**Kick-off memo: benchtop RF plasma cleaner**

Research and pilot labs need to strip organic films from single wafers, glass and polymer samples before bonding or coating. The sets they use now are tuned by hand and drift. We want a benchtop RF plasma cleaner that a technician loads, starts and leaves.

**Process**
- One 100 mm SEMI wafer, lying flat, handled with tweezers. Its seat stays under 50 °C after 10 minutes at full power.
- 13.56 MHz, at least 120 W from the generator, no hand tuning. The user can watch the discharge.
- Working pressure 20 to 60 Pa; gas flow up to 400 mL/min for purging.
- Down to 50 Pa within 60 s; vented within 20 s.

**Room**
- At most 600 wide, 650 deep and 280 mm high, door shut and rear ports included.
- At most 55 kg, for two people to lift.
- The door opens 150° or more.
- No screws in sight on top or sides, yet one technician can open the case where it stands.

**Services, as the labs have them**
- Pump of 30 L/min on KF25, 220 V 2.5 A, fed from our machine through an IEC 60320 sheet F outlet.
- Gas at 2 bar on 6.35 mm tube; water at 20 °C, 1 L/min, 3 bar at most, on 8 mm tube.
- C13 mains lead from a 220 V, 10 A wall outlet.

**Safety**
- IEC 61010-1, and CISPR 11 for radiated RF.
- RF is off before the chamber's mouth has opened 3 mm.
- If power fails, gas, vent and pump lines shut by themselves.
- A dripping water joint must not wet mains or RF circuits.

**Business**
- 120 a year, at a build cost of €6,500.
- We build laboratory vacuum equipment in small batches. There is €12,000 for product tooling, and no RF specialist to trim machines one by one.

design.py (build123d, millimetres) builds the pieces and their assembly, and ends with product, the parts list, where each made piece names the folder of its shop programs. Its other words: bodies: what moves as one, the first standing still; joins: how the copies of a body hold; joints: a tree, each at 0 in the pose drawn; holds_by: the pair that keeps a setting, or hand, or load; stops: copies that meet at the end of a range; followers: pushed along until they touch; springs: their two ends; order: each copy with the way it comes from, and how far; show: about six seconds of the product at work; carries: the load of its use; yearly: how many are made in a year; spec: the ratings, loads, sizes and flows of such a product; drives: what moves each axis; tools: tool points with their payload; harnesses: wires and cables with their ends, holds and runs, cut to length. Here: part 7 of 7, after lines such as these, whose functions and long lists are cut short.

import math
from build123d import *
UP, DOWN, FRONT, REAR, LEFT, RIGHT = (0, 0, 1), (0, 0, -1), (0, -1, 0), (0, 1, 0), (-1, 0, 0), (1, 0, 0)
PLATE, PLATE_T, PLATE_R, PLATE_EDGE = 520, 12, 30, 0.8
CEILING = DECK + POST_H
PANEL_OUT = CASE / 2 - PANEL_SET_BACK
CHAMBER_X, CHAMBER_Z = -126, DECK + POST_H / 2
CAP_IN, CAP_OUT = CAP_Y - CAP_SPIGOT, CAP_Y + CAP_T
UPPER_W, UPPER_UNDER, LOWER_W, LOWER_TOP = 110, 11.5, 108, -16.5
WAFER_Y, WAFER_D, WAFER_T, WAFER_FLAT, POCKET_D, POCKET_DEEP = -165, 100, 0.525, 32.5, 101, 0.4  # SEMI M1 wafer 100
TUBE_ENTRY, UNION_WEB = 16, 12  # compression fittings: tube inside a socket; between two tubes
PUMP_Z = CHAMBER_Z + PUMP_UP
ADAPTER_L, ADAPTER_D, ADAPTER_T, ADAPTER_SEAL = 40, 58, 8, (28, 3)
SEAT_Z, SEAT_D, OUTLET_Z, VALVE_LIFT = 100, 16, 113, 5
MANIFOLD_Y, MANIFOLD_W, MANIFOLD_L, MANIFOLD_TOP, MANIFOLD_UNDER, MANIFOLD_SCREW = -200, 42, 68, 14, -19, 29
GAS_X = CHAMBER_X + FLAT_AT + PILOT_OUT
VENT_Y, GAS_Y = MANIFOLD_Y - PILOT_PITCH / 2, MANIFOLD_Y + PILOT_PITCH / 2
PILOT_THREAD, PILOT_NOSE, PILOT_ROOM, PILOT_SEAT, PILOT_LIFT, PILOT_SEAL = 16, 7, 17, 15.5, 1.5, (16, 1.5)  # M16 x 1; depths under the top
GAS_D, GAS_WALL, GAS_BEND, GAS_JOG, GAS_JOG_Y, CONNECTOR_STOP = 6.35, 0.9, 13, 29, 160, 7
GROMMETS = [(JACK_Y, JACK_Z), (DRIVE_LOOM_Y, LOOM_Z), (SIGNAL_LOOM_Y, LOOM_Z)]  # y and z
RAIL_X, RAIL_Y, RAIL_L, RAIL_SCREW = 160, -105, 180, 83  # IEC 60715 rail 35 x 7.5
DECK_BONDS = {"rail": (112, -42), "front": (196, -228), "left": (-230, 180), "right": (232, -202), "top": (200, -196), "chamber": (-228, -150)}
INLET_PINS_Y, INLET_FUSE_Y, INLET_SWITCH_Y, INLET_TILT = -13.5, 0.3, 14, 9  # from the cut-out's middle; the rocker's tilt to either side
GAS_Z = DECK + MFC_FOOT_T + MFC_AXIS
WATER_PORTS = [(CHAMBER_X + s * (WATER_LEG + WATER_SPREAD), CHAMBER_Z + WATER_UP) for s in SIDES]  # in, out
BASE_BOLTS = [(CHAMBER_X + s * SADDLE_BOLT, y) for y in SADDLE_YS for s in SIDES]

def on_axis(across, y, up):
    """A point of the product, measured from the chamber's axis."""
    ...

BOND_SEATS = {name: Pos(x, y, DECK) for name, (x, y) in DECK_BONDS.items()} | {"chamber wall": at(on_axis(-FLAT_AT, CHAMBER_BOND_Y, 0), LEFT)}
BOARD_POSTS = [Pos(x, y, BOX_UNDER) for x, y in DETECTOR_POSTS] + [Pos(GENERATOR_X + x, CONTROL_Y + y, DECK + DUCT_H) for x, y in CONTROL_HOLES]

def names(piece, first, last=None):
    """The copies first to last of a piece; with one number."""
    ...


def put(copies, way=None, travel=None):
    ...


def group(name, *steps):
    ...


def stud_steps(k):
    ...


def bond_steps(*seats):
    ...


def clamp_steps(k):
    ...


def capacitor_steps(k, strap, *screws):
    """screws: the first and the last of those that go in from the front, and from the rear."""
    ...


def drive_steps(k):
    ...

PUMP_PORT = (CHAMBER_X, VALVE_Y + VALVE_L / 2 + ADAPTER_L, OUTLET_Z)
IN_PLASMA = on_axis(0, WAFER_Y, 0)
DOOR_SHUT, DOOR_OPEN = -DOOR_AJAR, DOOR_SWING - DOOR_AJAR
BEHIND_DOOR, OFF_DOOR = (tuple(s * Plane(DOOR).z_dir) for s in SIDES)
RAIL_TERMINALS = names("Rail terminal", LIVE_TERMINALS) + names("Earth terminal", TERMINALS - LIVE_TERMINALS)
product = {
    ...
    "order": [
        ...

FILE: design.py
        group("front saddle", put("Saddle-1"), put("Door switch plate-1", FRONT, 15), put(names("Switch plate screw", 2), FRONT, 20),
              put("Door switch nut-1", REAR, 40), put(["Door switch-1", "Door switch plunger-1"], REAR, 60), put("Door switch nut-2", FRONT, 35)),
        group("window ring", put("Window ring-1"), put("Window mesh-1", BEHIND_DOOR, 15), put("Window cushion-1", BEHIND_DOOR, 15)),
        group("door", put("Door-1"), put("Door pin-1", BEHIND_DOOR, 15), put("Window seal-1", OFF_DOOR, 15), put("Window-1", OFF_DOOR, 15),
              put("@window ring", OFF_DOOR, 15), put(["Ring lock screw-1", "Ring lock tip-1"], DOWN, 35),
              put(names("Handle post", 2), OFF_DOOR, 10), put("Handle bar-1", OFF_DOOR, 10),
              put(names("Handle screw", 2) + names("Door magnet", 2), BEHIND_DOOR, 40), put("Door seal-1", BEHIND_DOOR, 15)),
        group("chamber", put("Chamber-1"), put("@cap", REAR, 210), put(names("Cap screw", 6), REAR, 90),
              put("@front saddle", DOWN, 60), put("Saddle-2", DOWN, 30), put(names("Saddle screw", 2), DOWN, 30),
              put("Hinge yoke-1", LEFT, 40), put(names("Yoke screw", 4), LEFT, 30),
              put("@manifold", RIGHT, 20), put(names("Manifold screw", 2), RIGHT, 60),
              put(["Centring ring-1", "Centring seal-1"], REAR, 20), put("KF tee-1", REAR, 20), *clamp_steps(1),
              put(["Centring ring-3", "Centring seal-3"], RIGHT, 90), put(["Gauge port-1", "Gauge head-1"], RIGHT, 90), *clamp_steps(3),
              put(["Centring ring-2", "Centring seal-2"], REAR, 20), put("@pump valve", REAR, 20), *clamp_steps(2),
              {"put": names("Water union", 2), "path": [[0, TUBE_ENTRY + 0.5, 0], [-2, 0, 0], [0, 0, 130]]},
              put("@live electrode", FRONT, 220), put(names("Rib screw", 2), FRONT, 210),
              {"put": ["Wafer-1"], "path": [[0, 0, 10], [0, -150, 0]]}, put("@front", FRONT, 60),
              put(names("Hinge washer", 2), FRONT, 15), put("@door", FRONT, 30), put("Hinge pin-1", DOWN, 40), put("Hinge pin-2", UP, 40)),
        put("Groove plug-1", UP, 200), put("@chamber", UP, 200), put(names("Base bolt", len(BASE_BOLTS)), DOWN, 55),
        put(names("Valve angle", 2), REAR, 70),
        *[put(names(f"Angle {part}", first, last), way, 30) for first, last, way in ((1, 4, UP), (5, 6, LEFT), (7, 8, RIGHT)) for part in ("washer", "screw")],

        group("flow controller", put(["Flow controller block-1", "Flow controller case-1"]), put("Flow controller foot-1", DOWN, 10), put(names("Flow controller screw", 2), DOWN, 20)),
        {"put": ["Face seal gasket-1"], "path": [[0, 20, 0], [0, 0, 180]]},
        {"put": ["@flow controller"], "path": [[0, 14, 0], [0, 0, 200]]},
        put(names("Controller foot screw", 2), UP, 200),
        group("gas feed", put("Face seal gland-2"), put("Face seal nut-2", REAR, 45), put("Gas feed pipe-1", REAR, 10), put("Face seal gasket-2", FRONT, 20), put("Gas port nuts-1", REAR, 25)),
        {"put": ["@gas feed"], "path": [[0, 14, 0], [0, 0, -2], [0, 280, 0]]},
        {"put": ["Water feed pipe-1", "Water return pipe-1"], "path": [[0, TUBE_ENTRY + 0.5, 0], [0, 0, 130]]}, put("Flow switch-1", REAR, 110), put(names("Water port nuts", 2), REAR, 50),

        *capacitor_steps(1, "RF strap-1", (1, 2), (3, 3)), *capacitor_steps(2, "Earth strap-1", (6, 6), (4, 5)), *drive_steps(1), *drive_steps(2),
        group("coil", put("Matching coil-1"), put("Coil lug-1", LEFT, 15), put("Coil lug-2", RIGHT, 15)),
        group("tuned circuit", put("@coil"), put("@capacitor 1", LEFT, 90), put("@capacitor 2", RIGHT, 40), put("Lug screw-1", REAR, 30), put("Lug screw-2", FRONT, 50)),
        group("matching network", put("Matching box-1"), put(names("Clinch nut", 8) + names("Board standoff", 4), DOWN, 100), put(names("Clinch nut", 9, 12), FRONT, 25), put("Strap nut-1", FRONT, 25),
              put(names("Tie pad", 3), REAR, 25), put(names("Tie pad", 4, 6), DOWN, 15),
              put(["Lid switch-1", "Lid switch plunger-1"], RIGHT, 20), put(names("Lid switch screw", 2), RIGHT, 25), put(names("Lid switch nut", 2), LEFT, 15),
              put("RF jack-1", RIGHT, 20), put("RF jack nut-1", LEFT, 15), put("Box grommet-1", FRONT, 45), put("Box grommet-2", REAR, 45),
              put("@tuned circuit", UP, 100), put(names("End plate screw", 8), DOWN, 20), put("Strap screw-1", REAR, 20),
              put("@drive 1", REAR, 45), put("@drive 2", REAR, 45), put(names("Bracket screw", 4), REAR, 70), put(["Coupling screw-1", "Coupling screw-3"], UP, 60),
              put("Detector shield-1", UP, 100), put(names("Shield screw", 2), UP, 100), {"put": ["Detector board-1"], "path": [[0, 0, 10], [-3, 0, 0], [0, 0, 80]]},
              put(names("Board screw", 4), UP, 95), put("Tie pad-7", LEFT, 25)),
        {"put": ["@matching network"], "path": [[0, 24, 0], [0, 0, 120]]},
        {"put": names("Box screw", 4), "path": [[0, 12, 0], [0, 0, 60]]}, put(names("Pillar screw", 4), UP, 115), put("RF strap washer-1", UP, 60), put("RF strap screw-1", UP, 70),

        group("generator", put("Heat sink-1"), put("Thermal foil-1", UP, 10), put("RF module-1", UP, 10), put(names("RF module screw", 4), UP, 45), put("Air baffle-1", UP, 40), put(names("Air baffle screw", 2), UP, 60)),
        group("duct", put("Air duct-1"), put(names("Board standoff", 5, len(BOARD_POSTS)), DOWN, 100), put("Control board-1", UP, 10), put(names("Board screw", 5, 8), UP, 20),
              put(names("Lacing post", 2), UP, 20), put("Lacing bar-1", UP, 10), put(names("Lacing screw", 2), UP, 15), put("Tie pad-11", RIGHT, 15), put("Tie pad-12", LEFT, 15)),
        put("@generator", UP, 200), put(names("Heat sink screw", 4), DOWN, 55),
        put("@duct", UP, 200), put(names("Air duct screw", 2), LEFT, 20), put(names("Air duct screw", 3, 4), RIGHT, 65),
        put(["Thermostat flange-1", "Thermostat-1"], LEFT, 20), put(names("Thermostat screw", 2), LEFT, 30),
        group("supplies", put("Partition-1"), put(names("Grommet", len(GROMMETS)), LEFT, 25), put(names("Tie pad", 8, 10), LEFT, 25),
              put(["RF supply-1", "RF supply cover-1"], RIGHT, 25), put(names("RF supply screw", 4), LEFT, 25),
              put(["Control supply-1", "Control supply cover-1"], RIGHT, 35), put(names("Control supply screw", 4), LEFT, 25)),
        {"put": ["Partition bead-1"], "path": [[0, 0, 10], [0, 45, 0], [0, 0, 200]]},
        put("@supplies", UP, 200), put(names("Partition screw", 4), UP, 200),
        group("rail", put("Rail-1"), *[put(copy, REAR, RAIL_L) for copy in ["Rail end clip-1", *names("Contactor", 2), *RAIL_TERMINALS, "Rail end clip-2"]], put(names("Terminal bridge", 2), UP, 55)),
        put("@rail", UP, 200), put(names("Rail screw", 2), UP, 200),
        put("Wire duct-1", UP, 200), put(names("Wire duct screw", 3), UP, 200),

        group("rear", put("Rear panel-1"), put("Earth stud-2", FRONT, 15),
              put(["Fan frame-1", "Fan rotor-1", "Fan leads-1"], FRONT, 20), put("Fan gasket-1", FRONT, 10), put("Fan guard-1", REAR, 10),
              put(names("Fan nut", 2), LEFT, 15), put(names("Fan nut", 3, 4), RIGHT, 40), put(names("Fan screw", 4), REAR, 20),
              put(["Mains inlet-1", "Mains rocker-1"], REAR, 65), put("Pump outlet-1", REAR, 40), put(names("Socket screw", 4), REAR, 20), put(names("Socket nut", 4), FRONT, 60)),
        put("Groove plug-2", UP, 200), put("@rear", UP, 200),
        put([*names("Water port", 2), "Gas port-1"], REAR, 40),
        put("Adapter seal-3", REAR, 30), put("KF adapter-3", REAR, 30), put(names("Adapter screw", 9, 12), REAR, 55),
        *stud_steps(2), *stud_steps(5), *stud_steps(1), *bond_steps(*DECK_BONDS), *bond_steps("chamber wall"),
        put("Wire duct cover-1", UP, 160), put("Matching lid-1", UP, 15), put(names("Lid screw", 6), UP, 20),

        *[step for k, inward in ((1, RIGHT), (2, LEFT)) for step in (
            group(f"side {k}", put(f"Side panel-{k}"), put(f"Earth stud-{k + 2}", inward, 15)), put(f"@side {k}", UP, 200), *stud_steps(k + 2))],
        group("top", put("Top-1"), put("Earth tab-1", DOWN, 15), *[put(f"Bonding {part}-{len(BOND_SEATS) + 1}", DOWN, 25) for part in ("washer", "screw")], put(names("Top dowel", 4), DOWN, 25)),
        put("@top", UP, 55), put(names("Tie screw", 4), DOWN, 190),
    ],
    "show": [
        {"move": {"door": 90, "mains switch": 2 * INLET_TILT}, "seconds": 1},
        {"move": {"door": DOOR_SHUT, "fan": 720}, "seconds": 1.2},
        {"move": {"pump valve": VALVE_LIFT, "fan": 1080}, "seconds": 0.5},
        {"move": {"gas valve": PILOT_LIFT, "fan": 1440}, "seconds": 0.4},
        {"move": {"tune capacitor": 90, "load capacitor": -90, "fan": 2160}, "seconds": 1},
        {"move": {"tune capacitor": 0, "load capacitor": 0, "fan": 2880}, "seconds": 1},
        {"move": {"gas valve": 0, "pump valve": 0, "fan": 3240}, "seconds": 0.4},
        {"move": {"vent valve": PILOT_LIFT, "fan": 3600}, "seconds": 0.4},
        {"move": {"door": 0, "vent valve": 0, "fan": 3960}, "seconds": 0.6},
    ],
    "spec": {
        "grams": 48000,
        "size": [PLATE, None, CEILING + PLATE_T],
        "volts": 220, "watts": 1000, "mbar": 0.005, "wafer": WAFER_D, "meets": ["O2 plasma", "Ar plasma"],
        "vacuum": ["Chamber-1", "Rear cap-1", "Door-1", "Window-1", "Valve block-1", "Gas manifold-1", *names("KF adapter", 3)],
        "mates": [["KF adapter-3", "KF25 flange", PUMP_PORT, REAR],
                  ["KF adapter-1", "KF25 flange", (CHAMBER_X, CAP_OUT + ADAPTER_L, PUMP_Z), REAR],
                  ["Lower electrode-1", "wafer pocket 100", on_axis(0, WAFER_Y, LOWER_TOP - POCKET_DEEP), UP]],
        "loads": [{"in": "Cooling tube-1", "bar": 3}, {"joint": "door", "newtons": 100}],
        "flows": [
            {"of": "water", "bar": 3, "in": (WATER_PORTS[0][0], PANEL_OUT + 20, WATER_PORTS[0][1]), "out": (WATER_PORTS[1][0], PANEL_OUT + 20, WATER_PORTS[1][1]), "bore": 5},
            {"of": "argon", "bar": 2, "in": (GAS_X + GAS_JOG, PANEL_OUT + 20, GAS_Z), "out": IN_PLASMA, "bore": 1,
             "open": {"gas valve": PILOT_LIFT, "door": DOOR_SHUT}, "shut": {"gas valve": 0, "door": DOOR_SHUT}},
            {"of": "air", "bar": 1, "in": (GAS_X, VENT_Y, CHAMBER_Z + MANIFOLD_UNDER), "out": IN_PLASMA, "bore": 1,
             "open": {"vent valve": PILOT_LIFT, "door": DOOR_SHUT}, "shut": {"vent valve": 0, "door": DOOR_SHUT}},
            {"of": "air", "bar": 1, "in": IN_PLASMA, "out": (CHAMBER_X, PUMP_PORT[1] - 5, OUTLET_Z), "bore": 4,  # the seat is 16, and the gap under the lifted poppet 5 all round
             "open": {"pump valve": VALVE_LIFT, "door": DOOR_SHUT}, "shut": {"pump valve": 0, "door": DOOR_SHUT}},
        ],
    },
}
